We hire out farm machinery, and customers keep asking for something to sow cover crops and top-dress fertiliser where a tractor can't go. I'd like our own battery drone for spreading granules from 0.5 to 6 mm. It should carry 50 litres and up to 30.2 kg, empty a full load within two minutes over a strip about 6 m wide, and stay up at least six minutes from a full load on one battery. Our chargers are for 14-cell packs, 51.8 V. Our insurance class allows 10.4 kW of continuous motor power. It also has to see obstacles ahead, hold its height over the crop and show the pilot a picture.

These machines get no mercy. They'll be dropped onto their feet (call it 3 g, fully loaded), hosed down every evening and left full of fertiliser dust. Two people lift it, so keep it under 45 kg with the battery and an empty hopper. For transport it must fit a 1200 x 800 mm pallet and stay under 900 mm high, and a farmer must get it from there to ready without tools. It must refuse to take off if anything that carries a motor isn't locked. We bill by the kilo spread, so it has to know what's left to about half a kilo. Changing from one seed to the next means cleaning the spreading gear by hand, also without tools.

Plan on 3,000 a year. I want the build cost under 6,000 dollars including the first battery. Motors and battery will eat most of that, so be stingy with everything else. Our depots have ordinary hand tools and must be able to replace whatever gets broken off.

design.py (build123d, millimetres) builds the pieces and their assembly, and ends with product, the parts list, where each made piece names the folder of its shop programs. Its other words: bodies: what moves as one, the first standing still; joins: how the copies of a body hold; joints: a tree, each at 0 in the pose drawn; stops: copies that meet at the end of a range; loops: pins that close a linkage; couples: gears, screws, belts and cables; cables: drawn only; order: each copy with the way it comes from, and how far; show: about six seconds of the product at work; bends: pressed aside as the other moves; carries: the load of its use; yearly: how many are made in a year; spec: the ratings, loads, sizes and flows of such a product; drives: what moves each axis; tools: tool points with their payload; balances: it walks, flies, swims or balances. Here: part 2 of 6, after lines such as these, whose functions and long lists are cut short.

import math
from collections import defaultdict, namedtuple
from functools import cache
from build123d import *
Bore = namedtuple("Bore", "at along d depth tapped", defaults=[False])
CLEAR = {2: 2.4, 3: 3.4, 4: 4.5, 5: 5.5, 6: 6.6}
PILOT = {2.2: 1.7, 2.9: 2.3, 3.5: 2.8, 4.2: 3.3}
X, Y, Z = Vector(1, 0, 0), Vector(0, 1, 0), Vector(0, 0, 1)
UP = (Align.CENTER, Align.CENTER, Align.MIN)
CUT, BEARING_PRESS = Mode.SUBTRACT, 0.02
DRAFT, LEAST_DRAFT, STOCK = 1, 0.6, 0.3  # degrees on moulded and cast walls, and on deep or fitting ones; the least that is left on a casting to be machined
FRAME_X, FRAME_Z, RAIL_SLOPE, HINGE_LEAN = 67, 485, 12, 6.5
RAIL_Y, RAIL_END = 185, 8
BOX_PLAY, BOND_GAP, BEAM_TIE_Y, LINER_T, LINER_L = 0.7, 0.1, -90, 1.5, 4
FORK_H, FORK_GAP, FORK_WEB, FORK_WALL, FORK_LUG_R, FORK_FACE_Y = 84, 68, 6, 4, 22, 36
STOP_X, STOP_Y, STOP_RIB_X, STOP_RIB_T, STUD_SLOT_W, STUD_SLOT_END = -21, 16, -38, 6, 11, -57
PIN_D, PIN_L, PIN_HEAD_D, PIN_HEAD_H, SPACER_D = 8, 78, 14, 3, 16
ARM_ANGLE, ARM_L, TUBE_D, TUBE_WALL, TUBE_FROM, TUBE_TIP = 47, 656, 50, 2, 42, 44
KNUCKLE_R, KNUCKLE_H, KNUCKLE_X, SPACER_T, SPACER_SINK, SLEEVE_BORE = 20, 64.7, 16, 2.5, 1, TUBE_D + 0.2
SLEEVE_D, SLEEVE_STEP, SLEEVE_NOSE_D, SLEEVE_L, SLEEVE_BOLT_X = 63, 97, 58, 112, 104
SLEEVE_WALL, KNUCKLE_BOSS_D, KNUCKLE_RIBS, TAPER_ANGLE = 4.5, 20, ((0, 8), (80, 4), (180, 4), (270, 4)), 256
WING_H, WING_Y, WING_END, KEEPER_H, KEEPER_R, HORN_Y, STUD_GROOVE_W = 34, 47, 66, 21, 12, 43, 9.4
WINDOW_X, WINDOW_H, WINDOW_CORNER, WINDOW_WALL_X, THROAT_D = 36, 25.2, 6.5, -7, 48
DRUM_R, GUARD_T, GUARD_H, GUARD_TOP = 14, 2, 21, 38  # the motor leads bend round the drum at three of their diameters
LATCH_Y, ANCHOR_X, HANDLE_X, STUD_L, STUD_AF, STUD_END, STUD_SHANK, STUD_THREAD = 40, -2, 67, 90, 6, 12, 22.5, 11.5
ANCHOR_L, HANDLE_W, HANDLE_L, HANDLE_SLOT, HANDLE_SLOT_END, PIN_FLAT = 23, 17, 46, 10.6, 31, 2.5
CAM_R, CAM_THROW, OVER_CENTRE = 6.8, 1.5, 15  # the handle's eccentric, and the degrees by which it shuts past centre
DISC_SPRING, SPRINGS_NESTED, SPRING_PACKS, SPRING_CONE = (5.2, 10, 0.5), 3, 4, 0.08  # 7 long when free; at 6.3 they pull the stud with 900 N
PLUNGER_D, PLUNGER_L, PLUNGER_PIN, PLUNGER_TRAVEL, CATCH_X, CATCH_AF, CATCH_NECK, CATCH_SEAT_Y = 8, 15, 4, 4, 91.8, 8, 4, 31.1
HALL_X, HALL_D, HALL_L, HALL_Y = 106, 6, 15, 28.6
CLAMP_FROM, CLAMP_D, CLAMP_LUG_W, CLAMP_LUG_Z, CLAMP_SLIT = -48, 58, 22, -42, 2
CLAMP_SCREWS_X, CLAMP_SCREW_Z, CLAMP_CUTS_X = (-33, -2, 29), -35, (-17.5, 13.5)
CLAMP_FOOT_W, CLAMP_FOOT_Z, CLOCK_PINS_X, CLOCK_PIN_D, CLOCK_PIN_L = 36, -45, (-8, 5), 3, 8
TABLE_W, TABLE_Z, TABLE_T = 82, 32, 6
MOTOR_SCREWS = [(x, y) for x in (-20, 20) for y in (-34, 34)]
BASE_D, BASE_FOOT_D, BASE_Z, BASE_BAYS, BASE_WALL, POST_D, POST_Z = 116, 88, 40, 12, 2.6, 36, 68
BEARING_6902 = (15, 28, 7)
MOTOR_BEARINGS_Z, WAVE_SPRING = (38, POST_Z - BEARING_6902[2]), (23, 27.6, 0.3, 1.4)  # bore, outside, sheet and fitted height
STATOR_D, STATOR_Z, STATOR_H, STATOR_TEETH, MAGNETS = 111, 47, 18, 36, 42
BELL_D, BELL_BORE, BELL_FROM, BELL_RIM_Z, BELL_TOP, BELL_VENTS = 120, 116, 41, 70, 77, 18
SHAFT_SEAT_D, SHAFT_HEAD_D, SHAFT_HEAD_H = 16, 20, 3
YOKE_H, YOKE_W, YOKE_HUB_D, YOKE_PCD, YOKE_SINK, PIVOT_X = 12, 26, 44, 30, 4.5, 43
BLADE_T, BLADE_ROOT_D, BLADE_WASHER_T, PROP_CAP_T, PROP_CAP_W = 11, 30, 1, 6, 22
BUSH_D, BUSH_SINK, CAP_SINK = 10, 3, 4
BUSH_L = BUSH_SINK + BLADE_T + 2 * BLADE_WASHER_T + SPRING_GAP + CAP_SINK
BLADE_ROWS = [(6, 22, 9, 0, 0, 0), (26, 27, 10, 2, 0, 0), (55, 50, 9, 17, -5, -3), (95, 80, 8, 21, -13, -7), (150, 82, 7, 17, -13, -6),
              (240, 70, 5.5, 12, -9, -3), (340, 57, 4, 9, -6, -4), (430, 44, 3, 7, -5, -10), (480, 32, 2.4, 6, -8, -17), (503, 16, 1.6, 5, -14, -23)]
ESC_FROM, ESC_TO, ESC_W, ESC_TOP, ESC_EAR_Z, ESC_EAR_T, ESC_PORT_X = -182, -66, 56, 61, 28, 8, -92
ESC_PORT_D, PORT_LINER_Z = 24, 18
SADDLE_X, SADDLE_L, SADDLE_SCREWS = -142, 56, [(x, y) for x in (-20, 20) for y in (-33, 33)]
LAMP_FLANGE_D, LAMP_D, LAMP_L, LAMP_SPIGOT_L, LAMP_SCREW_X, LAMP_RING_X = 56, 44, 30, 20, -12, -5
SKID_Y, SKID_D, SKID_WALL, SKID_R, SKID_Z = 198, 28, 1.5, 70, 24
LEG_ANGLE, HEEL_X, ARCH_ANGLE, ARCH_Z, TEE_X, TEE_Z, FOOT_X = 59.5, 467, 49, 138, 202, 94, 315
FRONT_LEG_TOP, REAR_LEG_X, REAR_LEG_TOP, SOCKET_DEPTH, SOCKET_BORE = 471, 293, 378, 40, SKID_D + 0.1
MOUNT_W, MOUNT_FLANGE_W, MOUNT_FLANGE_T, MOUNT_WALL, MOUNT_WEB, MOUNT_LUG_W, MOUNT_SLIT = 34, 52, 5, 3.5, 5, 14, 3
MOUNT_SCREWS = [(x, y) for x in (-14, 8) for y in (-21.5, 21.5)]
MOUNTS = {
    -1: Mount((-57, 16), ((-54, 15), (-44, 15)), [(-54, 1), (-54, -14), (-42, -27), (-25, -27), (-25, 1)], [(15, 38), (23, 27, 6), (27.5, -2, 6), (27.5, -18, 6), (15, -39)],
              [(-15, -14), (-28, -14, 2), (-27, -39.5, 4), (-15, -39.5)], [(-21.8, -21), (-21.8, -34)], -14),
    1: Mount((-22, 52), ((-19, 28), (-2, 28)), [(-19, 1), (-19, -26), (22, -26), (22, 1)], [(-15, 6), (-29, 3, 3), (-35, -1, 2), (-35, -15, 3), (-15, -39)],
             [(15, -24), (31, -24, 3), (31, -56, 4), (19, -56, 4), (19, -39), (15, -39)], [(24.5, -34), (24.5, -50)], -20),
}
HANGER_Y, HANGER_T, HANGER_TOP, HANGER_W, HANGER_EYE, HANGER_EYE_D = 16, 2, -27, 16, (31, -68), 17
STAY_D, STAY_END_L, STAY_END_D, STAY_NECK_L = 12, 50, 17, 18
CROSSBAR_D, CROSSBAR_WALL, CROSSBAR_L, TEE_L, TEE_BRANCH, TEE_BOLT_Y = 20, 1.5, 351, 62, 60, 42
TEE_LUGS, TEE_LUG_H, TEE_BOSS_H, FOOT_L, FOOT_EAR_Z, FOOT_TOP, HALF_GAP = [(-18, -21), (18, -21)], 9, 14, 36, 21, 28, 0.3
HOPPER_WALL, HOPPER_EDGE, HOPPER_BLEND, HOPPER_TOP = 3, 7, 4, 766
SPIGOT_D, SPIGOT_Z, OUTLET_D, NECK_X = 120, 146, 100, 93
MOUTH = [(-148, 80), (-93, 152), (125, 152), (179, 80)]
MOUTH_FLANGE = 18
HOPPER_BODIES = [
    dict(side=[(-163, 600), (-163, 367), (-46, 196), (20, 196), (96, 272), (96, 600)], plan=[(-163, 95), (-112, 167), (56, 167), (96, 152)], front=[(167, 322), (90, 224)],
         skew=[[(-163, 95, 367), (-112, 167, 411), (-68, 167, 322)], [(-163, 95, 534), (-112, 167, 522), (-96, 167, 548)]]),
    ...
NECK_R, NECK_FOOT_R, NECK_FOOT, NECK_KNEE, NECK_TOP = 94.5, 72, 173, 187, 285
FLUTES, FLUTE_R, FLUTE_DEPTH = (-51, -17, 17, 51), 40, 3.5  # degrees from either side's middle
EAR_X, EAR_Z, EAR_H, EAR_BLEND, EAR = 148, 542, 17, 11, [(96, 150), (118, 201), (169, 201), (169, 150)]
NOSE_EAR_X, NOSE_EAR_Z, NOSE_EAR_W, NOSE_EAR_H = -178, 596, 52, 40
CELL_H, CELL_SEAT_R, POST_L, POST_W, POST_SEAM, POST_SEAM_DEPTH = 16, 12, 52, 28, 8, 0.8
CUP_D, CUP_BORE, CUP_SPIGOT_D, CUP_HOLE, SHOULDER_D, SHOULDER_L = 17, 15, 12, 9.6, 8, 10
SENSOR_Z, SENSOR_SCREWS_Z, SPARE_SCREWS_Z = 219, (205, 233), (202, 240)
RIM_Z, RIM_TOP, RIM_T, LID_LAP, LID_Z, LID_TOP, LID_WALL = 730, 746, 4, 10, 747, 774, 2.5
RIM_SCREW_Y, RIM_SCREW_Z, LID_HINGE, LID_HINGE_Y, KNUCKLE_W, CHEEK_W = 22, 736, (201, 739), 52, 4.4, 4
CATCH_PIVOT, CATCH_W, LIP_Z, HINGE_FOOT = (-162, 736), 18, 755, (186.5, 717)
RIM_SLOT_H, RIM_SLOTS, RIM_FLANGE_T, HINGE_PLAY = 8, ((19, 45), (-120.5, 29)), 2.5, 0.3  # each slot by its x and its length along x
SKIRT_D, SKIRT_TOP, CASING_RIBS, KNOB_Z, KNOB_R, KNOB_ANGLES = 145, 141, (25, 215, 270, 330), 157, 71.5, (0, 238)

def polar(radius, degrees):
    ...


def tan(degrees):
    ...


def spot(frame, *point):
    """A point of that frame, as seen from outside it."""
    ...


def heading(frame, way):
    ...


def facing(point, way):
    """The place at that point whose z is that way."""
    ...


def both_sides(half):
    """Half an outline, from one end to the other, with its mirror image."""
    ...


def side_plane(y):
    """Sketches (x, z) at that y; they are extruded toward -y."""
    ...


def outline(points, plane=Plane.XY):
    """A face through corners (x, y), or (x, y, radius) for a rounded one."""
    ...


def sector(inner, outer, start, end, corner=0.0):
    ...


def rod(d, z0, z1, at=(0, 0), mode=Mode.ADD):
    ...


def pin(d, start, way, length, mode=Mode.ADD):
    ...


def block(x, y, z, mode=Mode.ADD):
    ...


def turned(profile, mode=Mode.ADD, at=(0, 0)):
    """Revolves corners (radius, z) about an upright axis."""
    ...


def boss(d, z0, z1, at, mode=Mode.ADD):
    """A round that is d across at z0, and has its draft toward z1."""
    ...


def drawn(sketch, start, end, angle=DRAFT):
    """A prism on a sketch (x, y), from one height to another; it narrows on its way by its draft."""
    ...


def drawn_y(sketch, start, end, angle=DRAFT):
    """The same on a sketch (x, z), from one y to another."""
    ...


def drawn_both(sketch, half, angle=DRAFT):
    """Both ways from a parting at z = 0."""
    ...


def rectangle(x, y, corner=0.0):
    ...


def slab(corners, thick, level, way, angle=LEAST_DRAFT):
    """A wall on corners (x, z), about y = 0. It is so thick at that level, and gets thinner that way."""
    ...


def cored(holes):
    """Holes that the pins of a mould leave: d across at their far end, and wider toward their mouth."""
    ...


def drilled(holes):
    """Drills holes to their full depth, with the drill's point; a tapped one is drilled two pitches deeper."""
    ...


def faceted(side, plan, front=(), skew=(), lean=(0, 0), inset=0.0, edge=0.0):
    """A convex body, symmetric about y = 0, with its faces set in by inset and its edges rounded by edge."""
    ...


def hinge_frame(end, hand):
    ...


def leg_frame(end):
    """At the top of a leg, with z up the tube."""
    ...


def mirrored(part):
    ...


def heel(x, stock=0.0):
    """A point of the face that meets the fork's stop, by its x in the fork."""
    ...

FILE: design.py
HEEL_FROM, HEEL_TO = -30, -49
CAM_AT = polar(CAM_THROW, 180 - OVER_CENTRE)
KEEPER_AT = (HANDLE_X + CAM_AT[0] - CAM_R + KEEPER_R, LATCH_Y + CAM_AT[1])
HORN_X = KEEPER_AT[0] - math.sqrt(KEEPER_R ** 2 - (HORN_Y - KEEPER_AT[1]) ** 2)
SLEEVE_HOLES = [Bore((CATCH_X, CATCH_SEAT_Y, 0), -Y, 5, 7.5, True), Bore((HALL_X, SLEEVE_NOSE_D / 2, 0), -Y, HALL_D + 0.1, 6)]
SLEEVE_FLAT = SLEEVE_NOSE_D / 2 - 0.5


def taper(x, inset=0.0):
    """A point of the flat on the folding side, which is tangent to the knuckle."""
    nx, ny = polar(1, TAPER_ANGLE)
    return x, (KNUCKLE_R - inset - nx * x) / ny


def sleeve_plan():
    stock, side = STOCK + KNUCKLE_H / 2 * tan(DRAFT), -SLEEVE_D / 2 - 3
    with BuildSketch() as plan:
        with BuildLine():
            ThreePointArc(polar(KNUCKLE_R, 95), (-KNUCKLE_R, 0), polar(KNUCKLE_R, TAPER_ANGLE))
            Polyline(polar(KNUCKLE_R, TAPER_ANGLE), taper(60), (SLEEVE_L + 5, side), (SLEEVE_L + 5, WING_Y), (heel(HEEL_TO)[0] + 1, WING_Y), heel(HEEL_TO + 1, stock), heel(HEEL_FROM, stock), polar(KNUCKLE_R, 95))
        make_face()
    return plan.sketch


def keeper():
    """The hollow seat of the handle's eccentric, with a horn that keeps it in."""
    with BuildSketch() as seat:
        with Locations(KEEPER_AT):
            Circle(KEEPER_R)
        add(rectangle((50, 90), (SLEEVE_D / 2, HORN_Y)), mode=Mode.INTERSECT)
        fillet(seat.vertices().group_by(Axis.Y)[0].sort_by(Axis.X)[0], 4.2)
        add(outline([(HORN_X, HORN_Y), (90, HORN_Y), (90, WING_Y + 1), (HORN_X - 5, WING_Y + 1)]))
    return seat.sketch


def taper_wall():
    return extrude(outline([(WINDOW_WALL_X - 0.5, -45), taper(WINDOW_WALL_X, SLEEVE_WALL), taper(TUBE_FROM, SLEEVE_WALL), (TUBE_FROM, -45)]), KNUCKLE_H, both=True, mode=Mode.PRIVATE)


@cache
def cable_window(inset=0.0):
    """Open to the latch's side and round the pin, with the groove for the stud."""
    far = 80
    grow = (far - WING_Y) * tan(DRAFT)
    half, end, groove = WINDOW_H / 2 + grow - inset, WINDOW_X + grow, STUD_GROOVE_W / 2 + grow
    with BuildPart() as window:
        add(drawn_y(outline([(-30, -half), (end, -half, WINDOW_CORNER), (end, half, WINDOW_CORNER), (-30, half)]), far, -SLEEVE_D / 2))
        add(taper_wall(), mode=CUT)
        add(drawn_y(rectangle((0, WING_END + 5), (-groove, groove)), far, SLEEVE_D / 2 + 0.5))
    return window.part


@cache
def sleeve_core():
    """The tube's seat as cast, and the throat behind it."""
    mouth, start = SLEEVE_BORE / 2 - STOCK, KNUCKLE_X + 0.5
    with BuildPart() as core:
        revolve(outline([(start, 0), (start, THROAT_D / 2 - (TUBE_FROM - start) * tan(DRAFT), 2), (TUBE_FROM, THROAT_D / 2 - 0.2), (TUBE_FROM, mouth - (SLEEVE_L - TUBE_FROM) * tan(LEAST_DRAFT)),
                         (SLEEVE_L, mouth), (SLEEVE_L, 0)]), Axis.X)
        add(taper_wall(), mode=CUT)
    return core.part


@cache
def sleeve_casting():
    """Its die opens along the hinge pin; one slide forms the tube's seat, another the window."""
    high, floor = KNUCKLE_H / 2, WINDOW_H / 2 + 4
    with BuildSketch() as cell:
        add(sleeve_plan())
        add(rectangle((-30, KNUCKLE_X), (-WING_Y, WING_Y)), mode=Mode.INTERSECT)
        offset(amount=-SLEEVE_WALL, kind=Kind.INTERSECTION)
        fillet(cell.vertices().group_by(Axis.X)[-1], 2)
    with BuildPart() as sleeve:
        add(drawn_both(rectangle((-30, KNUCKLE_X + 0.5), (-WING_Y, WING_Y + 3)), high))
        add(drawn_both(rectangle((10, WINDOW_X + SLEEVE_WALL), (20, WING_Y + 3)), WING_H / 2))
        add(drawn_both(rectangle((30, WING_END), (20, WING_Y + 3)), KEEPER_H / 2))
        for way in (-1, 1):
            add(Pos(STOCK, STOCK, 0) * drawn(keeper(), way * (KEEPER_H / 2 + 1), 0), mode=CUT)
        revolve(outline([(KNUCKLE_X - 2, 0), (KNUCKLE_X - 2, SLEEVE_D / 2), (SLEEVE_STEP - 0.5, SLEEVE_D / 2), (SLEEVE_STEP + 0.5, SLEEVE_NOSE_D / 2), (SLEEVE_L, SLEEVE_NOSE_D / 2), (SLEEVE_L, 0)]), Axis.X)
        add(drawn_both(sleeve_plan(), high + 1), mode=Mode.INTERSECT)
        for way in (-1, 1):  # each ear is a cell, with the pin's boss on four ribs
            with BuildPart(mode=CUT):
                add(drawn(cell.sketch, way * high, way * floor, 2 * DRAFT))
                boss(KNUCKLE_BOSS_D, way * floor, way * high, (0, 0), CUT)
                for turn, thick in KNUCKLE_RIBS:
                    add(Rot(0, 0, turn) * drawn(rectangle((0, 40), (-thick / 2, thick / 2)), way * floor, way * high, 2 * DRAFT), mode=CUT)
            cored([Bore((0, 0, way * high), -way * Z, PIN_D - 1.5, high - 10)])
        add([sleeve_core(), cable_window()], mode=CUT)
    return sleeve.part


@cache
def make_arm_sleeve():
    mouth = SLEEVE_BORE / 2
    with BuildPart() as sleeve:
        add(sleeve_casting())
        revolve(outline([(TUBE_FROM, 0), (TUBE_FROM, mouth), (SLEEVE_L - 0.8, mouth), (SLEEVE_L, mouth + 0.8), (SLEEVE_L, 0)]), Axis.X, mode=CUT)
        extrude(outline([heel(x, stock) for x, stock in ((STOP_X + 1, 0), (HEEL_TO - 5, 0), (HEEL_TO - 5, 5), (STOP_X + 1, 5))]), KNUCKLE_H, both=True, mode=CUT)
        extrude(keeper(), KEEPER_H, both=True, mode=CUT)
        rod(PIN_D + 0.05, -KNUCKLE_H, KNUCKLE_H, mode=CUT)
        rod(CLEAR[4], -KNUCKLE_H, KNUCKLE_H, (SLEEVE_BOLT_X, 0), CUT)
        for z in (-SLEEVE_FLAT - 5, SLEEVE_FLAT):
            rod(10, z, z + 5, (SLEEVE_BOLT_X, 0), CUT)
        for z in (-KNUCKLE_H / 2, KNUCKLE_H / 2 - SPACER_SINK):
            rod(SPACER_D, z, z + SPACER_SINK, mode=CUT)
        pin(10, (CATCH_X, CATCH_SEAT_Y, 0), Y, 1, CUT)
        drilled(SLEEVE_HOLES)
    return sleeve.part


@cache
def make_lead_guide():
    """A drum round the hinge pin, bonded between the sleeve's ears: the leads wind onto it as the arm folds."""
    half = WINDOW_H / 2
    with BuildPart() as guide:
        for way in (-1, 1):
            boss(2 * DRUM_R, 0, way * half, (0, 0))
            boss(2 * (DRUM_R - LINER_T), way * half, way * GUARD_T / 2, (0, 0), CUT)
            boss(PIN_D + 5, 0, way * half, (0, 0))
            cored([Bore((0, 0, way * half), -way * Z, PIN_D + 0.6, half)])
        add(cable_window(BOND_GAP), mode=Mode.INTERSECT)
    return guide.part


GUARD_BACK = [(STOP_X - 9, STOP_Y), (STOP_X, STOP_Y), (STOP_X + (GUARD_TOP - STOP_Y) * tan(DRAFT), GUARD_TOP)]


@cache
def make_lead_guard():
    """Covers the ends of the fork's two ribs, at the height of the sleeve's window."""
    (x0, _), _, (x1, _) = GUARD_BACK
    with BuildPart() as guard:
        extrude(outline([*GUARD_BACK, (x1 + GUARD_T, GUARD_TOP), (STOP_X + GUARD_T, STOP_Y - GUARD_T, 3), (x0, STOP_Y - GUARD_T, 1)]), GUARD_H, both=True)
        add(drawn_y(rectangle((-50, 0), (-GUARD_H / 2, GUARD_H / 2)), GUARD_TOP, 0), mode=Mode.INTERSECT)
    return guard.part


HINGE_PIN = [(PIN_D / 2 - 0.52, -PIN_L), (PIN_D / 2 - 0.02, -PIN_L + 0.5), (PIN_D / 2 - 0.02, 0), (PIN_HEAD_D / 2, 0), (PIN_HEAD_D / 2, PIN_HEAD_H - 0.5), (PIN_HEAD_D / 2 - 0.5, PIN_HEAD_H)]
PIN_THREAD = Bore((0, 0, -PIN_L), Z, 5, 11, True)  # M5 leaves a wall in the hardened pin


@cache
def make_hinge_pin():
    with BuildPart() as hinge_pin:
        turned([(0, -PIN_L), *HINGE_PIN, (0, PIN_HEAD_H)])
        drilled([PIN_THREAD])
    return hinge_pin.part


@cache
def make_ring(bore, outside, height):
    with BuildPart() as ring:
        rod(outside, 0, height)
        rod(bore, 0, height, mode=CUT)
    return ring.part


SPACER = [(SPACER_D / 2 - 0.6, SPACER_T), (SPACER_D / 2 + 0.045, SPACER_T - 0.65), (SPACER_D / 2 + 0.045, 0)]


@cache
def make_hinge_spacer():
    """Pressed into the knuckle; its chamfer leads the arm into the fork."""
    with BuildPart() as spacer:
        turned([(PIN_D / 2 + 0.15, SPACER_T), *SPACER, (PIN_D / 2 + 0.15, 0)])
    return spacer.part


CROSS_THREAD, CROSS_HOLE = Bore((-PIN_D / 2, 0, 0), X, 4, PIN_D + 1, True), Bore((PIN_FLAT, 0, 0), -X, 5.1, PIN_D)
DRIVER_SLOT = 1.5


def barrel_profile(length):
    return [(PIN_D / 2 - 0.5, -length / 2), (PIN_D / 2 - 0.02, -length / 2 + 0.5), (PIN_D / 2 - 0.02, length / 2 - 0.5), (PIN_D / 2 - 0.5, length / 2)]


@cache
def make_anchor_pin():
    """A screwdriver in its slot lines the thread up with the stud."""
    with BuildPart() as barrel:
        turned([(0, -ANCHOR_L / 2), *barrel_profile(ANCHOR_L), (0, ANCHOR_L / 2)])
        block((-PIN_D, PIN_D), (-DRIVER_SLOT / 2, DRIVER_SLOT / 2), (ANCHOR_L / 2 - DRIVER_SLOT, ANCHOR_L), CUT)
        drilled([CROSS_THREAD])
    return barrel.part


@cache
def make_handle_pin():
    """The stud slides in it, and the disc springs bear on its flat; when the latch is open they clamp it against the stud's shoulder."""
    with BuildPart() as barrel:
        turned([(0, -HANDLE_W / 2), *barrel_profile(HANDLE_W), (0, HANDLE_W / 2)])
        block((PIN_FLAT, PIN_D), (-PIN_D, PIN_D), (-HANDLE_SLOT / 2, HANDLE_SLOT / 2), CUT)
        drilled([CROSS_HOLE])
    return barrel.part


STUD_FROM = ANCHOR_X - 3
STUD_ENDS = {-1: [(1.5, 0), (2, 0.5), (2, STUD_END), (3.5, STUD_END)], 1: [(2, STUD_L), (2.5, STUD_L - 0.5), (2.5, STUD_L - STUD_SHANK), (3.5, STUD_L - STUD_SHANK)]}


@cache
def make_latch_stud():
    """M4 in the anchor pin; the lock nut on its M5 end sets the springs."""
    with BuildPart() as stud:
        with BuildSketch():
            RegularPolygon(STUD_AF / 2, 6, major_radius=False)
        extrude(amount=STUD_L)
        turned([(0, 0), *STUD_ENDS[-1], *STUD_ENDS[1][::-1], (0, STUD_L)], Mode.INTERSECT)
    return stud.part


PACK_H = SPRINGS_NESTED * DISC_SPRING[2] + SPRING_CONE


@cache
def make_disc_springs():
    """Packs of nested discs, turned against each other, as fitted."""
    bore, rim = DISC_SPRING[0] / 2, DISC_SPRING[1] / 2
    with BuildPart() as stack:
        for k in range(SPRING_PACKS):
            (low, inner), (high, outer) = ((0, bore), (SPRING_CONE, rim)) if k % 2 == 0 else ((0, rim), (SPRING_CONE, bore))
            land, z = math.copysign(0.4, outer - inner), k * PACK_H
            turned([(inner, z + low), (inner + land, z + low), (outer, z + high), (outer, z + PACK_H), (outer - land, z + PACK_H), (inner, z + PACK_H - high)])
    return stack.part


HANDLE_FOOT = SLEEVE_NOSE_D / 2 - LATCH_Y
PLUNGER_THREAD, MAGNET_SEAT = Bore((HANDLE_L, 0, 0), -X, PLUNGER_D, PLUNGER_L + 2, True), Bore((HALL_X - HANDLE_X, HANDLE_FOOT, 0), Y, 6.1, 3.2)


@cache
def make_latch_handle():
    """About its pin. Past centre, the greased eccentric presses the foot onto the sleeve; the plunger in its tail then holds it there."""
    with BuildPart() as handle:
        with BuildSketch():
            add(outline([(CAM_AT[0], CAM_AT[1] - CAM_R), (28, -6, 4.2), (33, HANDLE_FOOT, 1.5), (HANDLE_L, HANDLE_FOOT, 1.5), (HANDLE_L, 7, 1.5), (30, 7, 20), (8, 5, 20), (0, CAM_R)]))
            with Locations(CAM_AT):
                Circle(CAM_R)
            Circle(PIN_D / 2 + 0.025, mode=CUT)
        extrude(amount=HANDLE_W / 2, both=True)
        extrude(outline([(-20, -HANDLE_SLOT / 2), (HANDLE_SLOT_END, -HANDLE_SLOT / 2, 3.2), (HANDLE_SLOT_END, HANDLE_SLOT / 2, 3.2), (-20, HANDLE_SLOT / 2)], side_plane(15)), 30, mode=CUT)
        drilled([PLUNGER_THREAD, MAGNET_SEAT])
    return handle.part


CATCH_Z = LATCH_Y - CATCH_SEAT_Y + PLUNGER_PIN / 2 + 0.2
CATCH_STEM = [(2, -5.5), (2.5, -5), (2.5, -1.2), (1.9, -1.2), (1.9, 0), (CATCH_AF, 0)]
CATCH_HEAD = [(CATCH_NECK / 2 - 0.2, CATCH_Z + 4.3), (CATCH_AF / 2 - 0.1, CATCH_Z + 0.5), (CATCH_AF / 2 - 0.1, CATCH_Z), (CATCH_NECK / 2, CATCH_Z), (CATCH_NECK / 2, 3), (CATCH_AF, 3)]


@cache
def make_catch_post():
    """Its cone pushes the plunger back as the handle shuts, and the plunger springs in under its head."""
    with BuildPart() as post:
        with BuildSketch():
            RegularPolygon(CATCH_AF / 2, 6, major_radius=False)
        extrude(amount=2 * CATCH_Z, both=True)
        turned([(0, CATCH_STEM[0][1]), *CATCH_STEM, *CATCH_HEAD[::-1], (0, CATCH_HEAD[0][1])], Mode.INTERSECT)
    return post.part


@cache
def make_plunger_body():
    with BuildPart() as body:
        turned([(0, 0), (PLUNGER_D / 2, 0), (PLUNGER_D / 2, 0.6 - PLUNGER_L), (PLUNGER_D / 2 - 0.6, -PLUNGER_L), (0, -PLUNGER_L)])
        with BuildSketch():
            RegularPolygon(5, 6, major_radius=False)
        extrude(amount=5)
        rod(PLUNGER_PIN + 0.06, -PLUNGER_L, 5, mode=CUT)
    return body.part


@cache
def make_plunger():
    r, tip = PLUNGER_PIN / 2, -PLUNGER_L - PLUNGER_TRAVEL
    with BuildPart() as plunger:
        turned([(0, tip), (r - 0.3, tip), (r, tip + 0.3), (r, 5.3), (5.5, 5.3), (5.5, 11, 6), (9, 15, 2), (9, 19, 2), (5, 22.3, 6), (0, 22.3)])
    return plunger.part

MOTOR_TWIST = math.degrees(math.atan(tan(HINGE_LEAN) * polar(1, ARM_ANGLE)[1]))


@cache
def make_arm_tube():
    """It has a pin hole for either way that the motor is turned on it."""
    with BuildPart() as tube:
        pin(TUBE_D, (TUBE_FROM, 0, 0), X, ARM_L + TUBE_TIP - TUBE_FROM)
        pin(TUBE_D - 2 * TUBE_WALL, (0, 0, 0), X, 2 * ARM_L, CUT)
        rod(CLEAR[4], -TUBE_D, TUBE_D, (SLEEVE_BOLT_X, 0), CUT)
        rod(ESC_PORT_D, 0, TUBE_D, (ARM_L + ESC_PORT_X, 0), CUT)
        pin(8, (ARM_L + TUBE_TIP + LAMP_SCREW_X, -TUBE_D, 0), Y, 2 * TUBE_D, CUT)
        pin(HALL_D + 0.5, (HALL_X, -TUBE_D, 0), Y, 2 * TUBE_D, CUT)
        for x, way in zip(CLOCK_PINS_X, (-1, 1)):
            pin(CLOCK_PIN_D + 0.05, (ARM_L + x, 0, 0), heading(Rot(way * MOTOR_TWIST, 0, 0), -Y), TUBE_D, CUT)
    return tube.part


@cache
def make_port_liner():
    """Keeps the controller's leads off the carbon's edge; its top follows the tube."""
    r, lean = ESC_PORT_D / 2 - BOND_GAP / 2, (TUBE_D / 2 - PORT_LINER_Z) * tan(DRAFT)
    with BuildPart() as liner:
        turned([(r - 2 - lean, TUBE_D / 2), (r - lean, TUBE_D / 2), (r, PORT_LINER_Z), (r - 2, PORT_LINER_Z, 1.4)])
        pin(TUBE_D - 0.2, (-TUBE_D, 0, 0), X, 2 * TUBE_D, Mode.INTERSECT)
    return liner.part


@cache
def make_grommet(hole, bore, panel, across, flange):
    with BuildPart() as grommet:
        r, round_out, round_in = across / 2, 0.4 * flange, 0.2 * flange
        turned([(bore / 2, flange, round_in), (r, flange, round_out), (r, 0, round_out), (hole / 2, 0), (hole / 2, -panel), (r, -panel, round_out), (r, -panel - flange, round_out), (bore / 2, -panel - flange, round_in)])
    return grommet.part


@cache
def make_plain(d, height):
    with BuildPart() as plain:
        rod(d, 0, height)
    return plain.part


# ---- Drive

CLAMP_BORE = TUBE_D + 0.05
CLAMP_HOLES = [
    *[Bore((x, -CLAMP_LUG_W / 2, CLAMP_SCREW_Z), Y, 4, CLAMP_LUG_W + 1, True) for x in CLAMP_SCREWS_X],
    *[Bore((x, -CLAMP_LUG_W / 2, CLAMP_SCREW_Z), Y, CLEAR[4], CLAMP_LUG_W / 2 - 0.6) for x in CLAMP_SCREWS_X],
    *[Bore((x, y, TABLE_Z), -Z, CLEAR[4], TABLE_T) for x, y in MOTOR_SCREWS],
    *[Bore((TUBE_TIP + LAMP_SCREW_X, hand * CLAMP_D / 2, 0), -hand * Y, 3, 6, True) for hand in (-1, 1)],
]
CLOCK_HOLES = [Bore((x, hand * CLAMP_D / 2, 0), -hand * Y, CLOCK_PIN_D - 0.03, 6) for x in CLOCK_PINS_X for hand in (-1, 1)]


def clamp_section():
    """The extruded profile, (y, z), without its bore."""
    with BuildSketch() as section:
        Circle(CLAMP_D / 2)
        add(outline([(-TABLE_W / 2, TABLE_Z, 1), (TABLE_W / 2, TABLE_Z, 1), (TABLE_W / 2, TABLE_Z - TABLE_T, 1), (20, TABLE_Z - TABLE_T, 2), (20, 0), (-20, 0), (-20, TABLE_Z - TABLE_T, 2), (-TABLE_W / 2, TABLE_Z - TABLE_T, 1)]))
        add(outline([(y, z, *r) for z, y, *r in both_sides([(0, CLAMP_LUG_W / 2), (CLAMP_LUG_Z, CLAMP_LUG_W / 2, 1), (CLAMP_LUG_Z, CLAMP_FOOT_W / 2, 1), (CLAMP_FOOT_Z, CLAMP_FOOT_W / 2, 1)])]))
    return section.sketch


@cache
def make_motor_clamp():
    with BuildPart() as clamp:
        extrude(Plane.YZ.offset(CLAMP_FROM) * clamp_section(), TUBE_TIP - CLAMP_FROM)
        pin(CLAMP_BORE, (CLAMP_FROM, 0, 0), X, TUBE_TIP - CLAMP_FROM, CUT)
        block((CLAMP_FROM, TUBE_TIP), (-CLAMP_SLIT / 2, CLAMP_SLIT / 2), (CLAMP_FOOT_Z, 0), CUT)
        for x in CLAMP_CUTS_X:
            block((x - CLAMP_SLIT / 2, x + CLAMP_SLIT / 2), (-CLAMP_D, CLAMP_D), (CLAMP_FOOT_Z, -2), CUT)
        drilled(CLAMP_HOLES + CLOCK_HOLES)
    return clamp.part


# The lower bearing is pressed in and carries the thrust; the upper one slides in its seat, on a wave spring.
SEAT_R, SLIDE_R, SPRING_Z = (BEARING_6902[1] - BEARING_PRESS) / 2, (BEARING_6902[1] + 0.03) / 2, MOTOR_BEARINGS_Z[1] - WAVE_SPRING[3]
BASE_POST = [(POST_D / 2 - 0.5, POST_Z), (POST_D / 2, POST_Z - 0.5), (POST_D / 2, STATOR_Z), (POST_D / 2 + 6, STATOR_Z)]
BASE_CONE = [(BASE_FOOT_D / 2, TABLE_Z), (BASE_D / 2, BASE_Z - 2)]
BASE_TOP_SEAT = [(SLIDE_R + 0.5, POST_Z), (SLIDE_R, POST_Z - 0.5), (SLIDE_R, SPRING_Z), (SEAT_R - 1.5, SPRING_Z)]
BASE_LOW_SEAT = [(SEAT_R + 0.5, TABLE_Z), (SEAT_R, TABLE_Z + 0.5), (SEAT_R, MOTOR_BEARINGS_Z[0] + BEARING_6902[2]), (SEAT_R - 1.5, MOTOR_BEARINGS_Z[0] + BEARING_6902[2])]
BASE_HOLES = [Bore((x, y, BASE_Z), -Z, 4, BASE_Z - TABLE_Z + 1, True) for x, y in MOTOR_SCREWS]


def base_windows():
    """Triangles that point in and out by turns, and leave a zigzag of struts; the phase leads pass through a wide one, toward -x."""
    inner, outer, half = BASE_FOOT_D / 2 + 1, BASE_D / 2 - 2, 180 / BASE_BAYS
    with BuildSketch() as windows:
        for k in range(2 - BASE_BAYS, BASE_BAYS - 1):
            tip, root = (inner + 2, outer + 0.8) if k % 2 == 0 else (outer - 2, inner + 0.3)
            add(Rot(0, 0, k * half) * outline([(tip, 0, 1.2), (*polar(root, half - 3), 0.8), (*polar(root, 3 - half), 0.8)]))
        add(sector(inner, outer - 0.5, 180 - half, 180 + half, 2))
        for turn in (0, 180):
            add(sector(POST_D / 2 + 6, BASE_FOOT_D / 2 - 5, turn - 45, turn + 45, 2.5))
    return windows.sketch


@cache
def base_casting():
    """A dish of struts round the post that takes bearings and stator. Ribs tie the post to its four feet, and their heads carry the stator."""
    (foot, _), (rim, lip), post, floor = *BASE_CONE, POST_D / 2 + STOCK, TABLE_Z + BASE_WALL
    bore, waist = SEAT_R - STOCK, SEAT_R - 1.5 - STOCK
    with BuildPart() as base:
        turned([(post, TABLE_Z - STOCK), (foot - 2 * STOCK, TABLE_Z - STOCK), (rim + STOCK, lip), (rim + STOCK, BASE_Z), (rim - 1.5, BASE_Z), (foot, floor), (post, floor)])
        add([drawn(window, BASE_Z, TABLE_Z - 1, 2 * DRAFT) for window in base_windows().faces()], mode=CUT)
        turned([(0, TABLE_Z - STOCK), (post + (POST_Z - TABLE_Z) * tan(LEAST_DRAFT), TABLE_Z - STOCK), (post, POST_Z + STOCK), (0, POST_Z + STOCK)])
        for x, y in MOTOR_SCREWS:
            boss(9.5, floor - 1, BASE_Z, (x, y))
        for turn in [math.degrees(math.atan2(y, x)) for x, y in MOTOR_SCREWS]:
            add(Rot(0, 0, turn) * slab([(post - 1, floor - 1), (post - 1, STATOR_Z + STOCK), (post + 5, STATOR_Z + STOCK), (foot - 6, BASE_Z - 1), (foot - 6, floor - 1)], 5, floor, 1, 2 * DRAFT))
        turned([(0, TABLE_Z - 1), (bore, TABLE_Z - 1), (bore - 0.3, BASE_LOW_SEAT[-1][1] - STOCK), (waist, BASE_LOW_SEAT[-1][1] - STOCK), (waist - 0.3, SPRING_Z + STOCK), (bore - 0.2, SPRING_Z + STOCK),
                (bore, POST_Z + 1), (0, POST_Z + 1)], CUT)
    return base.part


@cache
def make_motor_base():
    with BuildPart() as base:
        add(base_casting())
        turned([(BASE_D / 2, TABLE_Z), (BASE_D / 2, STATOR_Z), *BASE_POST[-2::-1], *BASE_TOP_SEAT, *BASE_LOW_SEAT[::-1]], Mode.INTERSECT)
        drilled(BASE_HOLES)
    return base.part


@cache
def make_stator():
    with BuildPart() as stator:
        with BuildSketch(Plane.XY.offset(STATOR_Z)):
            Circle(42)
            Circle(POST_D / 2 + 0.02, mode=CUT)
            with PolarLocations(31, 6):
                Circle(6, mode=CUT)
            with PolarLocations(48, STATOR_TEETH):
                Rectangle(14, 4)
            with PolarLocations(STATOR_D / 2 - 0.8, STATOR_TEETH):
                Rectangle(1.4, 8)
        extrude(amount=STATOR_H)
    return stator.part


@cache
def make_winding():
    with BuildPart() as winding:
        with BuildSketch(Plane.YZ.offset(42.2)):
            with Locations((0, STATOR_Z + STATOR_H / 2)):
                RectangleRounded(7, STATOR_H + 7, 3)
                Rectangle(4, STATOR_H, mode=CUT)
        coil = extrude(amount=11, mode=Mode.PRIVATE)
        with PolarLocations(0, STATOR_TEETH):
            add(coil)
        turned([(41, STATOR_Z - 4), (44, STATOR_Z - 4), (44, STATOR_Z - 2), (41, STATOR_Z - 2)])
    return winding.part


@cache
def make_magnet_ring():
    with BuildPart() as ring:
        turned([(BELL_BORE / 2 + 0.02, BELL_FROM), (BELL_D / 2 - 0.5, BELL_FROM), (BELL_D / 2, BELL_FROM + 0.5), (BELL_D / 2, BELL_RIM_Z), (BELL_BORE / 2 + 0.02, BELL_RIM_Z)])
        with BuildSketch(Plane.XY.offset(STATOR_Z - 1)):
            with PolarLocations(STATOR_D / 2 + 1.8, MAGNETS):
                Rectangle(2.2, 7)
        extrude(amount=STATOR_H + 2)
    return ring.part


CAP_TOP = [(BELL_D / 2 - 5, BELL_TOP), (BELL_D / 2, BELL_TOP - 2), (BELL_D / 2, BELL_RIM_Z)]
CAP_SPIGOT = [(BELL_BORE / 2 - 0.4, POST_Z - 1), (BELL_BORE / 2, POST_Z - 0.6), (BELL_BORE / 2, BELL_RIM_Z), (BELL_D / 2, BELL_RIM_Z)]
CAP_RECESS = [(9.5, POST_Z), (9.5, POST_Z + 1), (21, POST_Z + 1), (21, BELL_TOP - 3), (55.5, BELL_TOP - 3), (55.5, POST_Z - 1)]
VENT_Z = BELL_RIM_Z + 1.5
CAP_HOLES = [Bore((*polar(YOKE_PCD / 2, 45 + 90 * k), BELL_TOP), -Z, 4, 9, True) for k in range(4)]


@cache
def make_bell_cap():
    with BuildPart() as cap:
        turned([(SHAFT_SEAT_D / 2, BELL_TOP), *CAP_TOP, *CAP_SPIGOT[2::-1], *CAP_RECESS[::-1], (SHAFT_SEAT_D / 2, POST_Z)])
        with BuildSketch(Plane.XY.offset(VENT_Z)):
            with PolarLocations(BELL_D / 2, BELL_VENTS):
                RectangleRounded(22, 14, 3.2)
        extrude(amount=10, mode=CUT)
        drilled(CAP_HOLES)
    return cap.part


SHAFT_R, SHAFT_END = (BEARING_6902[0] - 0.02) / 2, MOTOR_BEARINGS_Z[0] + 0.3  # it ends short, so that its screw clamps both inner rings and their spacer to the cap
MOTOR_SHAFT = [(SHAFT_R - 0.5, SHAFT_END), (SHAFT_R, SHAFT_END + 0.5), (SHAFT_R, POST_Z + 0.5), (SHAFT_SEAT_D / 2 + 0.02, POST_Z + 2), (SHAFT_SEAT_D / 2 + 0.02, BELL_TOP),
               (SHAFT_HEAD_D / 2 - 0.02, BELL_TOP), (SHAFT_HEAD_D / 2 - 0.02, BELL_TOP + SHAFT_HEAD_H - 0.5), (SHAFT_HEAD_D / 2 - 0.5, BELL_TOP + SHAFT_HEAD_H)]
SHAFT_THREAD = Bore((0, 0, SHAFT_END), Z, 6, 13, True)


@cache
def make_motor_shaft():
    with BuildPart() as shaft:
        turned([(0, MOTOR_SHAFT[0][1]), *MOTOR_SHAFT, (0, MOTOR_SHAFT[-1][1])])
        drilled([SHAFT_THREAD])
    return shaft.part


YOKE_HOLES = [*[Bore((x, 0, YOKE_H), -Z, 6, YOKE_H + 1, True) for x in (-PIVOT_X, PIVOT_X)], *[Bore((*hole.at[:2], YOKE_H), -Z, CLEAR[4], YOKE_H) for hole in CAP_HOLES]]


@cache
def make_propeller_yoke():
    with BuildPart() as yoke:
        with BuildSketch() as plan:
            SlotCenterToCenter(2 * PIVOT_X, YOKE_W)
            Circle(YOKE_HUB_D / 2)
            fillet([v for v in plan.vertices() if abs(v.X) < YOKE_HUB_D / 2 and abs(v.Y) > 1], 10)
            with Locations((-28, 0), (28, 0)):
                Circle(6, mode=CUT)
            Circle(SHAFT_HEAD_D / 2, mode=CUT)
        extrude(amount=YOKE_H)
        for hole in CAP_HOLES:
            rod(8, YOKE_H - YOKE_SINK, YOKE_H, hole.at[:2], CUT)
        for x in (-PIVOT_X, PIVOT_X):
            rod(BUSH_D, YOKE_H - BUSH_SINK, YOKE_H, (x, 0), CUT)
        drilled(YOKE_HOLES)
    return yoke.part


@cache
def make_propeller_cap():
    with BuildPart() as cap:
        with BuildSketch():
            SlotCenterToCenter(2 * PIVOT_X, PROP_CAP_W)
            with Locations((-PIVOT_X, 0), (PIVOT_X, 0)):
                Circle(CLEAR[6] / 2, mode=CUT)
            with Locations((-21, 0), (21, 0)):
                SlotOverall(20, 9, mode=CUT)
            Circle(4.5, mode=CUT)
        extrude(amount=PROP_CAP_T)
        for x in (-PIVOT_X, PIVOT_X):
            rod(BUSH_D, 0, CAP_SINK, (x, 0), CUT)
    return cap.part


BUSH = [(BUSH_D / 2 - 0.32, 0), (BUSH_D / 2 - 0.02, 0.3), (BUSH_D / 2 - 0.02, BUSH_L - 0.3), (BUSH_D / 2 - 0.32, BUSH_L)]


@cache
def make_blade_bush():
    """Carries the blade's pull of 7 kN into yoke and cap. The screw is drawn tight on it, and wave springs brake the blade with 90 N, or 0.13 N m."""
    with BuildPart() as bush:
        turned([(3.1, 0), *BUSH, (3.1, BUSH_L)])
    return bush.part


@cache
def make_blade_ccw():
    with BuildPart() as blade:
        for x, chord, thick, angle, sweep_back, z in BLADE_ROWS:
            camber, blunt = (0.04 * chord, 0.3) if x > 30 else (0, 0)
            with BuildSketch(Plane.YZ.offset(x)):
                with BuildLine(Location((sweep_back, z), angle)):
                    for face in (-1, 1):
                        Spline(*[(c * chord / 2, face * s * thick / 2 * (1 + blunt * c) + camber * s * s) for c, s in (polar(1, 22.5 * k) for k in range(9))])
                make_face()
        loft()
        rod(BLADE_ROOT_D, -BLADE_T / 2, BLADE_T / 2)
        rod(BUSH_D + 0.05, -BLADE_T, BLADE_T, mode=CUT)
    return blade.part


@cache
def make_blade_cw():
    return mirrored(make_blade_ccw())


@cache
def make_speed_controller():
    with BuildPart() as controller:
        extrude(outline([(-ESC_W / 2, 22), (ESC_W / 2, 22), (ESC_W / 2, ESC_TOP - 8), (ESC_W / 2 - 6, ESC_TOP), (6 - ESC_W / 2, ESC_TOP), (-ESC_W / 2, ESC_TOP - 8)], Plane.YZ.offset(ESC_FROM)), ESC_TO - ESC_FROM)
        with Locations(*[(x, 0, ESC_TOP - 5) for x in range(ESC_FROM + 6, ESC_TO - 14, 7)]):
            Box(3.5, ESC_W, 5, align=UP, mode=CUT)
        for hand in (-1, 1):  # cheeks that reach to the motor's table, beside the phase leads
            block((ESC_TO, CLAMP_FROM - 0.5), (hand * 12, hand * ESC_W / 2), (TABLE_Z - TABLE_T, TABLE_Z))
        block((ESC_TO - 16, ESC_TO - 14.5), (-ESC_W, ESC_W), (ESC_EAR_Z + 14, ESC_TOP), CUT)
        with BuildSketch(Plane.XY.offset(ESC_EAR_Z)):
            with Locations(*[(SADDLE_X + x, 0) for x in (-20, 20)]):
                SlotCenterToCenter(2 * SADDLE_SCREWS[1][1], 12, rotation=90)
            with Locations(*[(SADDLE_X + x, y) for x, y in SADDLE_SCREWS]):
                Circle(2, mode=CUT)
        extrude(amount=ESC_EAR_T)
        pin(TUBE_D, (ESC_FROM, 0, 0), X, ESC_TO - ESC_FROM, CUT)
    return controller.part


SADDLE_TOP, SADDLE_WALL = ESC_EAR_Z - 1, 3


def saddle_trough(grow=0.0):
    """(y, z) round the tube and the foot of the speed controller."""
    r, wide, lean = TUBE_D / 2 + grow, ESC_W / 2 + 0.2 + grow, tan(DRAFT)
    side = [(0, r), (20 - 2 * grow, r + 20 * lean), (20 - grow, wide), (SADDLE_TOP, wide + 10 * lean)]
    with BuildSketch() as trough:
        Circle(r)
        add(outline([(y, z) for z, y in both_sides(side)]))
        add(outline([(-50, -50), (50, -50), (50, SADDLE_TOP), (-50, SADDLE_TOP)]), mode=Mode.INTERSECT)
    return Plane.YZ * trough.sketch


@cache
def make_controller_saddle():
    with BuildPart() as saddle:
        extrude(saddle_trough(SADDLE_WALL), SADDLE_L / 2, both=True)
        for at in SADDLE_SCREWS:
            boss(8.6, SADDLE_TOP, SADDLE_TOP - 14, at)
            boss(PILOT[3.5] + 0.2, SADDLE_TOP, SADDLE_TOP - 14, at, CUT)
        extrude(saddle_trough(), SADDLE_L, both=True, mode=CUT)
        ends = both_sides([(SADDLE_TOP, SADDLE_L / 2), (SADDLE_TOP - 60, SADDLE_L / 2 - 60 * tan(DRAFT))])
        extrude(outline([(x, z) for z, x in ends], Plane.XZ), 50, both=True, mode=Mode.INTERSECT)
        extrude(outline([(-14, -40), (14, -40), (13, 2, 12), (-13, 2, 12)], Plane.XZ), 50, both=True, mode=CUT)
    return saddle.part


LAMP_SPIGOT_R, LAMP_SEAT_R, LAMP_STUB_Z, LED_D, LED_Z = TUBE_D / 2 - TUBE_WALL - 0.1, 21.4, 15, 37, 2
LAMP_ROOM = [(0, LAMP_L - 2.5), (LAMP_D / 2 - 5.5, LAMP_L - 2.5, 7), (LED_D / 2 - 0.8, LED_Z), (LED_D / 2 + 0.05, LED_Z), (LED_D / 2 + 0.35, -LAMP_SPIGOT_L), (0, -LAMP_SPIGOT_L)]
LAMP_HOLES = [Bore((way * LAMP_SEAT_R, 0, LAMP_SCREW_X), -way * X, 3.1, 4) for way in (-1, 1)]


def lamp_blank():
    """Along z from the tube's end; its stub points to -y. The O-ring lies against the step of its spigot, and the tips of two screws in the clamp pin it."""
    step = LAMP_RING_X + 1
    with BuildPart() as stub:
        boss(20, 10, 38, (0, 0))
        boss(14.6, 38, 10, (0, 0), CUT)
    with BuildPart() as lamp:
        add(facing((0, 0, LAMP_STUB_Z), -Y) * stub.part)
        turned([(0, LAMP_L), (LAMP_D / 2 - 3, LAMP_L, 9), (LAMP_D / 2 - 0.5, 4), (LAMP_FLANGE_D / 2 - 0.06, 3), (LAMP_FLANGE_D / 2, 0), (LAMP_SPIGOT_R, 0), (LAMP_SPIGOT_R - 0.07, step),
                (LAMP_SEAT_R, step), (LAMP_SEAT_R - 0.25, -LAMP_SPIGOT_L), (0, -LAMP_SPIGOT_L)])
        turned(LAMP_ROOM, CUT)
    return lamp.part


@cache
def make_tip_lamp():
    with BuildPart() as lamp:
        add(lamp_blank())
        drilled(LAMP_HOLES)
    return lamp.part


@cache
def make_led_module():
    with BuildPart() as module:
        rod(LED_D, LED_Z - 3, LED_Z)
        turned([(0, LED_Z), (9, LED_Z), (9, LED_Z + 14, 6), (0, LED_Z + 14)])
    return module.part


# ---- Landing gear

ARCH_X, TOE_X = TEE_X - (ARCH_Z - TEE_Z) / tan(ARCH_ANGLE), TEE_X + (TEE_Z - SKID_Z) / tan(ARCH_ANGLE)
SKID_CORNERS = [tuple(leg_frame(-1).position)[::2], (-HEEL_X, SKID_Z), (-TOE_X, SKID_Z), (-ARCH_X, ARCH_Z), (ARCH_X, ARCH_Z), (TOE_X, SKID_Z), (HEEL_X, SKID_Z),
                (REAR_LEG_X, SKID_Z + (HEEL_X - REAR_LEG_X) * tan(LEG_ANGLE)), (REAR_LEG_X, REAR_LEG_TOP)]


@cache
def make_skid():
    with BuildPart() as skid:
        with BuildLine(Plane.XZ) as path:
            FilletPolyline(*SKID_CORNERS, radius=SKID_R)
        with BuildSketch(Plane(leg_frame(-1))):
            Circle(SKID_D / 2)
            Circle(SKID_D / 2 - SKID_WALL, mode=CUT)
        sweep(path=path.wire())
    return skid.part


def mount_seat(end):
    """The underside of the fork, as seen from the top of its leg; x toward the rail, z up."""
    return leg_frame(end).inverse() * hinge_frame(end, 0) * Pos(0, 0, -FORK_H / 2) * Rot(0, 0, 90 + 90 * end)


def mount_holes(end):
    return [Bore(spot(mount_seat(end), x, y, 0), heading(mount_seat(end), -Z), CLEAR[4], MOUNT_FLANGE_T + 1) for x, y in MOUNT_SCREWS]


def socket_core(end):
    """The leg's seat as cast, with the slit of the clamp."""
    r, top, far = SOCKET_BORE / 2 - STOCK, MOUNTS[end].slit, -SOCKET_DEPTH - 40
    with BuildPart() as core:
        turned([(0, 0), (r - SOCKET_DEPTH * tan(LEAST_DRAFT), 0), (r, -SOCKET_DEPTH), (0, -SOCKET_DEPTH)])
        add(slab([(0, top), (end * 35, top), (end * 35, far), (0, far)], MOUNT_SLIT, top, 1, DRAFT))
    return core.part


@cache
def mount_casting(end):
    """A slit socket under a flange, with a ribbed gusset on one side and a fin on the other. Its die opens along y; two slides form the socket and the top."""
    mount, seat, half, lean = MOUNTS[end], mount_seat(end), MOUNT_W / 2, tan(DRAFT)
    across = lambda sketch, width: Plane.XZ * drawn_both(sketch, width / 2)
    with BuildPart() as casting:
        section = [(half + half * lean, 0), (half, half, 7), (-half, half, 7), (-half - half * lean, 0), (-half, -half, 7), (half, -half, 7)]
        extrude(outline(section, Plane.XY.offset(-SOCKET_DEPTH)), 3 * SOCKET_DEPTH)
        add(seat * across(rectangle(mount.flange, (-MOUNT_FLANGE_T - (MOUNT_SCREWS[1][1] - 3.8) * lean, 5), 1.5), MOUNT_FLANGE_W))
        add([seat * across(rectangle((x - MOUNT_WALL / 2, x + MOUNT_WALL / 2), (-depth, 1), 1.5), MOUNT_W - 2) for x, depth in mount.ribs])
        add([seat * across(outline(mount.gusset), MOUNT_WEB), across(outline(mount.fin), MOUNT_WEB), across(outline(mount.lug), MOUNT_LUG_W)])
        reach = HANGER_Y if end > 0 else MOUNT_LUG_W / 2
        for x, z in mount.screws * (end > 0):  # bosses that carry the hanger
            for hand in (-1, 1):
                with Locations(facing((x, 0, z), hand * Y)):
                    Cone(5, 5 - reach * lean, reach, align=UP)
        cored([Bore((x, hand * reach, z), -hand * Y, CLEAR[4], reach) for x, z in mount.screws for hand in (-1, 1)])
        split(bisect_by=Plane(seat), keep=Keep.BOTTOM)
        inside = half - MOUNT_WALL
        add(drawn(rectangle((-inside, inside), (-inside, inside), 4), seat.position.Z + 12, MOUNT_WALL), mode=CUT)
        add(socket_core(end), mode=CUT)
    return casting.part


def leg_mount(end):
    with BuildPart() as mount:
        add(mount_casting(end))
        turned([(0, 0), (SOCKET_BORE / 2, 0), (SOCKET_BORE / 2, 0.8 - SOCKET_DEPTH), (SOCKET_BORE / 2 + 0.8, -SOCKET_DEPTH), (0, -SOCKET_DEPTH)], CUT)
        drilled(mount_holes(end))
    return mount.part


@cache
def make_front_leg_mount():
    return leg_mount(-1)


@cache
def make_rear_leg_mount():
    return leg_mount(1)


@cache
def make_stay_hanger():
    """Flat, as (x, z) of the rear leg; the two screws of the clamp hold it."""
    screws, (x, z), r = MOUNTS[1].screws, HANGER_EYE, HANGER_EYE_D / 2
    back = screws[0][0] + 5.5
    with BuildPart() as hanger:
        with BuildSketch():
            add(outline([(back - HANGER_W, HANGER_TOP, 3), (back, HANGER_TOP, 3), (back, z + r + 1, 3), (x + r, z + r - 2, 6), (x + r, z - r, r - 1), (x - r - 2, z - r, 10), (back - HANGER_W, z + r, 12)]))
            with Locations(*screws):
                Circle(CLEAR[4] / 2, mode=CUT)
            with Locations(HANGER_EYE):
                Circle(CLEAR[5] / 2, mode=CUT)
        extrude(amount=HANGER_T)
    return hanger.part


STAY_L = 2 * (SKID_Y + HANGER_Y)
STAY_HOLES = [Bore((0, 0, way * STAY_L / 2), -way * Z, 5, 14, True) for way in (-1, 1)]
CROSSBAR_HOLES = [Bore((-CROSSBAR_D / 2, 0, way * (SKID_Y - TEE_BOLT_Y)), X, CLEAR[4], CROSSBAR_D) for way in (-1, 1)]


@cache
def make_leg_stay():
    with BuildPart() as stay:
        rod(STAY_D, -STAY_L / 2, STAY_L / 2)
        drilled(STAY_HOLES)
    return stay.part


STAY_END = [(2, -14), (2.5, -13.5), (2.5, -1.8), (1.9, -1.8), (1.9, 0), (STAY_D / 2, 0), (STAY_D / 2, STAY_NECK_L - 3), (STAY_END_D / 2, STAY_NECK_L), (STAY_END_D / 2, STAY_END_L - 2), (STAY_END_D / 2 - 2, STAY_END_L)]
STAY_END_HOLE = Bore((STAY_END_D / 2, 0, STAY_END_L - 9), -X, 5, STAY_END_D)


@cache
def make_stay_end():
    """Screwed through the hanger into the stay, by a bar in its hole; a strap hooks into that on the trailer."""
    with BuildPart() as peg:
        turned([(0, STAY_END[0][1]), *STAY_END, (0, STAY_END_L)])
        drilled([STAY_END_HOLE])
    return peg.part


@cache
def make_crossbar():
    with BuildPart() as bar:
        rod(CROSSBAR_D, -CROSSBAR_L / 2, CROSSBAR_L / 2)
        rod(CROSSBAR_D - 2 * CROSSBAR_WALL, -CROSSBAR_L, CROSSBAR_L, mode=CUT)
        drilled(CROSSBAR_HOLES)
    return bar.part


def tee_bores():
    """The room for the skid, along x, and for the crossbar, along +y."""
    seat, r = SKID_Y - CROSSBAR_L / 2, CROSSBAR_D / 2
    with BuildPart() as bores:
        pin(SKID_D, (-TEE_L, 0, 0), X, 2 * TEE_L)
        revolve(outline([(0, 0), (r - 1, 0), (r - 1, seat - 1), (r, seat), (r, 2 * TEE_BRANCH), (0, 2 * TEE_BRANCH)]), Axis.Y)
    return bores.part


@cache
def make_tee_half():
    r, end = SKID_D / 2 + 3.5, TEE_L / 2
    with BuildPart() as tee:
        revolve(outline([(y, x) for x, y in both_sides([(0, end), (r + 1.5, end), (r + 1.5, end - 4), (r, end - 6)])]), Axis.X)
        pin(CROSSBAR_D + 7, (0, 0, 0), Y, TEE_BRANCH)
        extrude(outline([(-end, -40), (end, -40), (end, TEE_BRANCH), (-end, TEE_BRANCH)], Plane.XY.offset(HALF_GAP)), 30, taper=DRAFT, mode=Mode.INTERSECT)
        boss(11.5, HALF_GAP, TEE_BOSS_H, (0, TEE_BOLT_Y))
        for at in TEE_LUGS:
            boss(12, HALF_GAP, TEE_LUG_H, at)
            boss(9.5, TEE_LUG_H + 12, TEE_LUG_H, at, CUT)
        add(tee_bores(), mode=CUT)
        for at, top in (*[(at, TEE_LUG_H) for at in TEE_LUGS], ((0, TEE_BOLT_Y), TEE_BOSS_H)):
            boss(CLEAR[4] + 0.2, top, 0, at, CUT)
    return tee.part


@cache
def make_foot():
    """A slit collar about the skid, which lies along x."""
    with BuildPart() as foot:
        extrude(outline([(y, x, *r) for x, y, *r in both_sides([(-SKID_Z, 17, 2), (6, 18, 12), (16, 7, 3), (FOOT_TOP, 7, 1)])], Plane.YZ), FOOT_L / 2, both=True)
        side = both_sides([(-SKID_Z, 15), (-19, 15), (-19, FOOT_L / 2), (0, FOOT_L / 2), (FOOT_TOP, 10, 3)])
        extrude(outline([(x, z, *r) for z, x, *r in side], Plane.XZ), 20, both=True, mode=Mode.INTERSECT)
        pin(SKID_D, (-FOOT_L, 0, 0), X, 2 * FOOT_L, CUT)
        block((-FOOT_L, FOOT_L), (-CLAMP_SLIT / 2, CLAMP_SLIT / 2), (0, FOOT_TOP), CUT)
        pin(CLEAR[4], (0, -20, FOOT_EAR_Z), Y, 40, CUT)
    return foot.part


# ---- Hopper and lid

def hopper_ear(corners, z, height, inset):
    with BuildPart() as ear:
        with BuildSketch(Plane.XY.offset(z + inset)):
            add(outline([(x, y, 12) for x, y in corners]))
            if inset:
                offset(amount=-inset)
        extrude(amount=height - 2 * inset)
        fillet(ear.edges().filter_by(Plane.XY), HOPPER_EDGE - inset)
    return ear.part


def hopper_neck(inset):
    """Round and fluted, with a flat at the front and at the rear."""
    with BuildSketch(Plane.XY.offset(NECK_FOOT)) as section:
        Circle(NECK_R + 0.1 - inset)
        with Locations(*[polar(NECK_R + FLUTE_R - FLUTE_DEPTH, side + turn) for side in (90, 270) for turn in FLUTES]):
            Circle(FLUTE_R + inset, mode=CUT)
        Rectangle(2 * (NECK_X - inset), 3 * NECK_R, mode=Mode.INTERSECT)
        fillet(section.vertices(), 3 * HOPPER_EDGE - inset)
    with BuildSketch() as side:
        add(outline([(-10, NECK_FOOT), (NECK_FOOT_R, NECK_FOOT, 12), (NECK_R + 1, NECK_KNEE, 12), (NECK_R + 1, NECK_TOP), (-10, NECK_TOP)]))
        if inset:
            offset(amount=-inset)
        add(rectangle((0, 2 * NECK_R), (0, NECK_TOP)), mode=Mode.INTERSECT)
    with BuildPart() as neck:
        revolve(Plane.XZ * side.sketch, Axis.Z)
        extrude(section.sketch, NECK_TOP - NECK_FOOT, mode=Mode.INTERSECT)
    return neck.part

@cache
def hopper_body(inset=0.0):
    """The hopper's outer form, or with the wall as inset, the room in it. Each part is blended into those before."""
    low_front, low_rear, high_front, high_rear, filler = (faceted(**facets, inset=inset, edge=HOPPER_EDGE - inset) for facets in HOPPER_BODIES)
    nose_ear = hopper_ear(both_sides([(NOSE_EAR_X - 16, NOSE_EAR_W / 2), (NOSE_EAR_X + 60, NOSE_EAR_W / 2)]), NOSE_EAR_Z, NOSE_EAR_H, inset)
    with BuildPart() as spigot:
        turned([(0, SPIGOT_Z + inset), (SPIGOT_D / 2 - inset, SPIGOT_Z + inset, HOPPER_EDGE - inset), (SPIGOT_D / 2 - inset, 190), (0, 190)])
    with BuildPart() as body:
        add(low_front)
        for part in (low_rear, high_front + high_rear, filler, hopper_neck(inset), nose_ear, spigot.part):
            add(part)
            fillet(body.edges(Select.NEW), HOPPER_BLEND + inset)
        for hand in (-1, 1):  # each side ear grows out of the wall in a wide scallop, which is flat underneath for the load cell
            add(hopper_ear([(x, hand * y) for x, y in EAR], EAR_Z, EAR_H, inset))
            fillet(body.edges(Select.NEW), EAR_BLEND + inset)
            r, foot = CELL_SEAT_R + inset, EAR_Z - EAR_BLEND
            turned([(0, foot), (r, foot), (r, EAR_Z + inset, 1 + inset), (0, EAR_Z + inset)], CUT, (EAR_X, hand * RAIL_Y))
    return body.part


@cache
def mouth(grow):
    """The outline of the hopper's mouth, grown by so much."""
    with BuildSketch() as sketch:
        add(outline(both_sides(MOUTH)))
        offset(amount=-MOUTH_FLANGE - 10, kind=Kind.INTERSECTION)
        offset(amount=MOUTH_FLANGE + 10 + grow - max(HOPPER_EDGE + grow, 8), kind=Kind.INTERSECTION)
        offset(amount=max(HOPPER_EDGE + grow, 8))
    return sketch.sketch


def mouth_band(inner, outer, z0, z1, mode=Mode.ADD):
    extrude(Pos(0, 0, z0) * (mouth(outer) - mouth(inner) if inner is not None else mouth(outer)), z1 - z0, mode=mode)


RIM_SCREWS = [((x, y, RIM_SCREW_Z), way) for x, way in ((MOUTH[0][0], -X), (MOUTH[-1][0], X)) for y in (-RIM_SCREW_Y, RIM_SCREW_Y)]
KNOB_WAYS = [Vector(*polar(1, turn), 0) for turn in KNOB_ANGLES]
EARS = [((NOSE_EAR_X, 0, NOSE_EAR_Z), NOSE_EAR_H), ((EAR_X, -RAIL_Y, EAR_Z), EAR_H), ((EAR_X, RAIL_Y, EAR_Z), EAR_H)]
HOPPER_HOLES = [
    *[Bore(at, -way, CLEAR[4], HOPPER_WALL + 1) for at, way in RIM_SCREWS],
    *[Bore(at, Z, CUP_SPIGOT_D, HOPPER_WALL + 1) for at, _ in EARS],
    *[Bore(Vector(at) + Z * (height + 3), -Z, CUP_D, HOPPER_WALL + 4) for at, height in EARS],
    *[Bore((NECK_X, 0, z), -X, CLEAR[4], HOPPER_WALL + 1) for z in SENSOR_SCREWS_Z],
    *[Bore((-NECK_X, 0, z), X, CLEAR[4], HOPPER_WALL + 1) for z in SPARE_SCREWS_Z],
    *[Bore(way * SPIGOT_D / 2 + Z * KNOB_Z, -way, 5.1, HOPPER_WALL + 1) for way in KNOB_WAYS],
]


@cache
def make_hopper():
    with BuildPart() as hopper:
        add(hopper_body())
        add(hopper_body(HOPPER_WALL), mode=CUT)
        mouth_band(None, -MOUTH_FLANGE, HOPPER_TOP - 10, HOPPER_TOP + 1, CUT)
        rod(OUTLET_D, SPIGOT_Z - 1, SPIGOT_Z + 10, mode=CUT)
        drilled(HOPPER_HOLES)
    return hopper.part


HINGE_REACH, CATCH_REACH = KNUCKLE_W / 2 + HINGE_PLAY + CHEEK_W, CATCH_W / 2 + HINGE_PLAY + CHEEK_W
RIM_HOLES = [*[Bore((x, hand * (LID_HINGE_Y + HINGE_REACH + 0.3), z), -hand * Y, CLEAR[4], 2 * HINGE_REACH + 1) for x, z in (LID_HINGE, HINGE_FOOT) for hand in (-1, 1)],
             Bore((CATCH_PIVOT[0], -CATCH_REACH, CATCH_PIVOT[1]), Y, CLEAR[3], 2 * CATCH_REACH + 1), *[Bore(Vector(at) + way * RIM_T, -way, CLEAR[4], RIM_T + 1) for at, way in RIM_SCREWS]]
LID_HOLES = [Bore((LID_HINGE[0], hand * (LID_HINGE_Y + KNUCKLE_W / 2), LID_HINGE[1]), -hand * Y, CLEAR[4], KNUCKLE_W + 1) for hand in (-1, 1)]
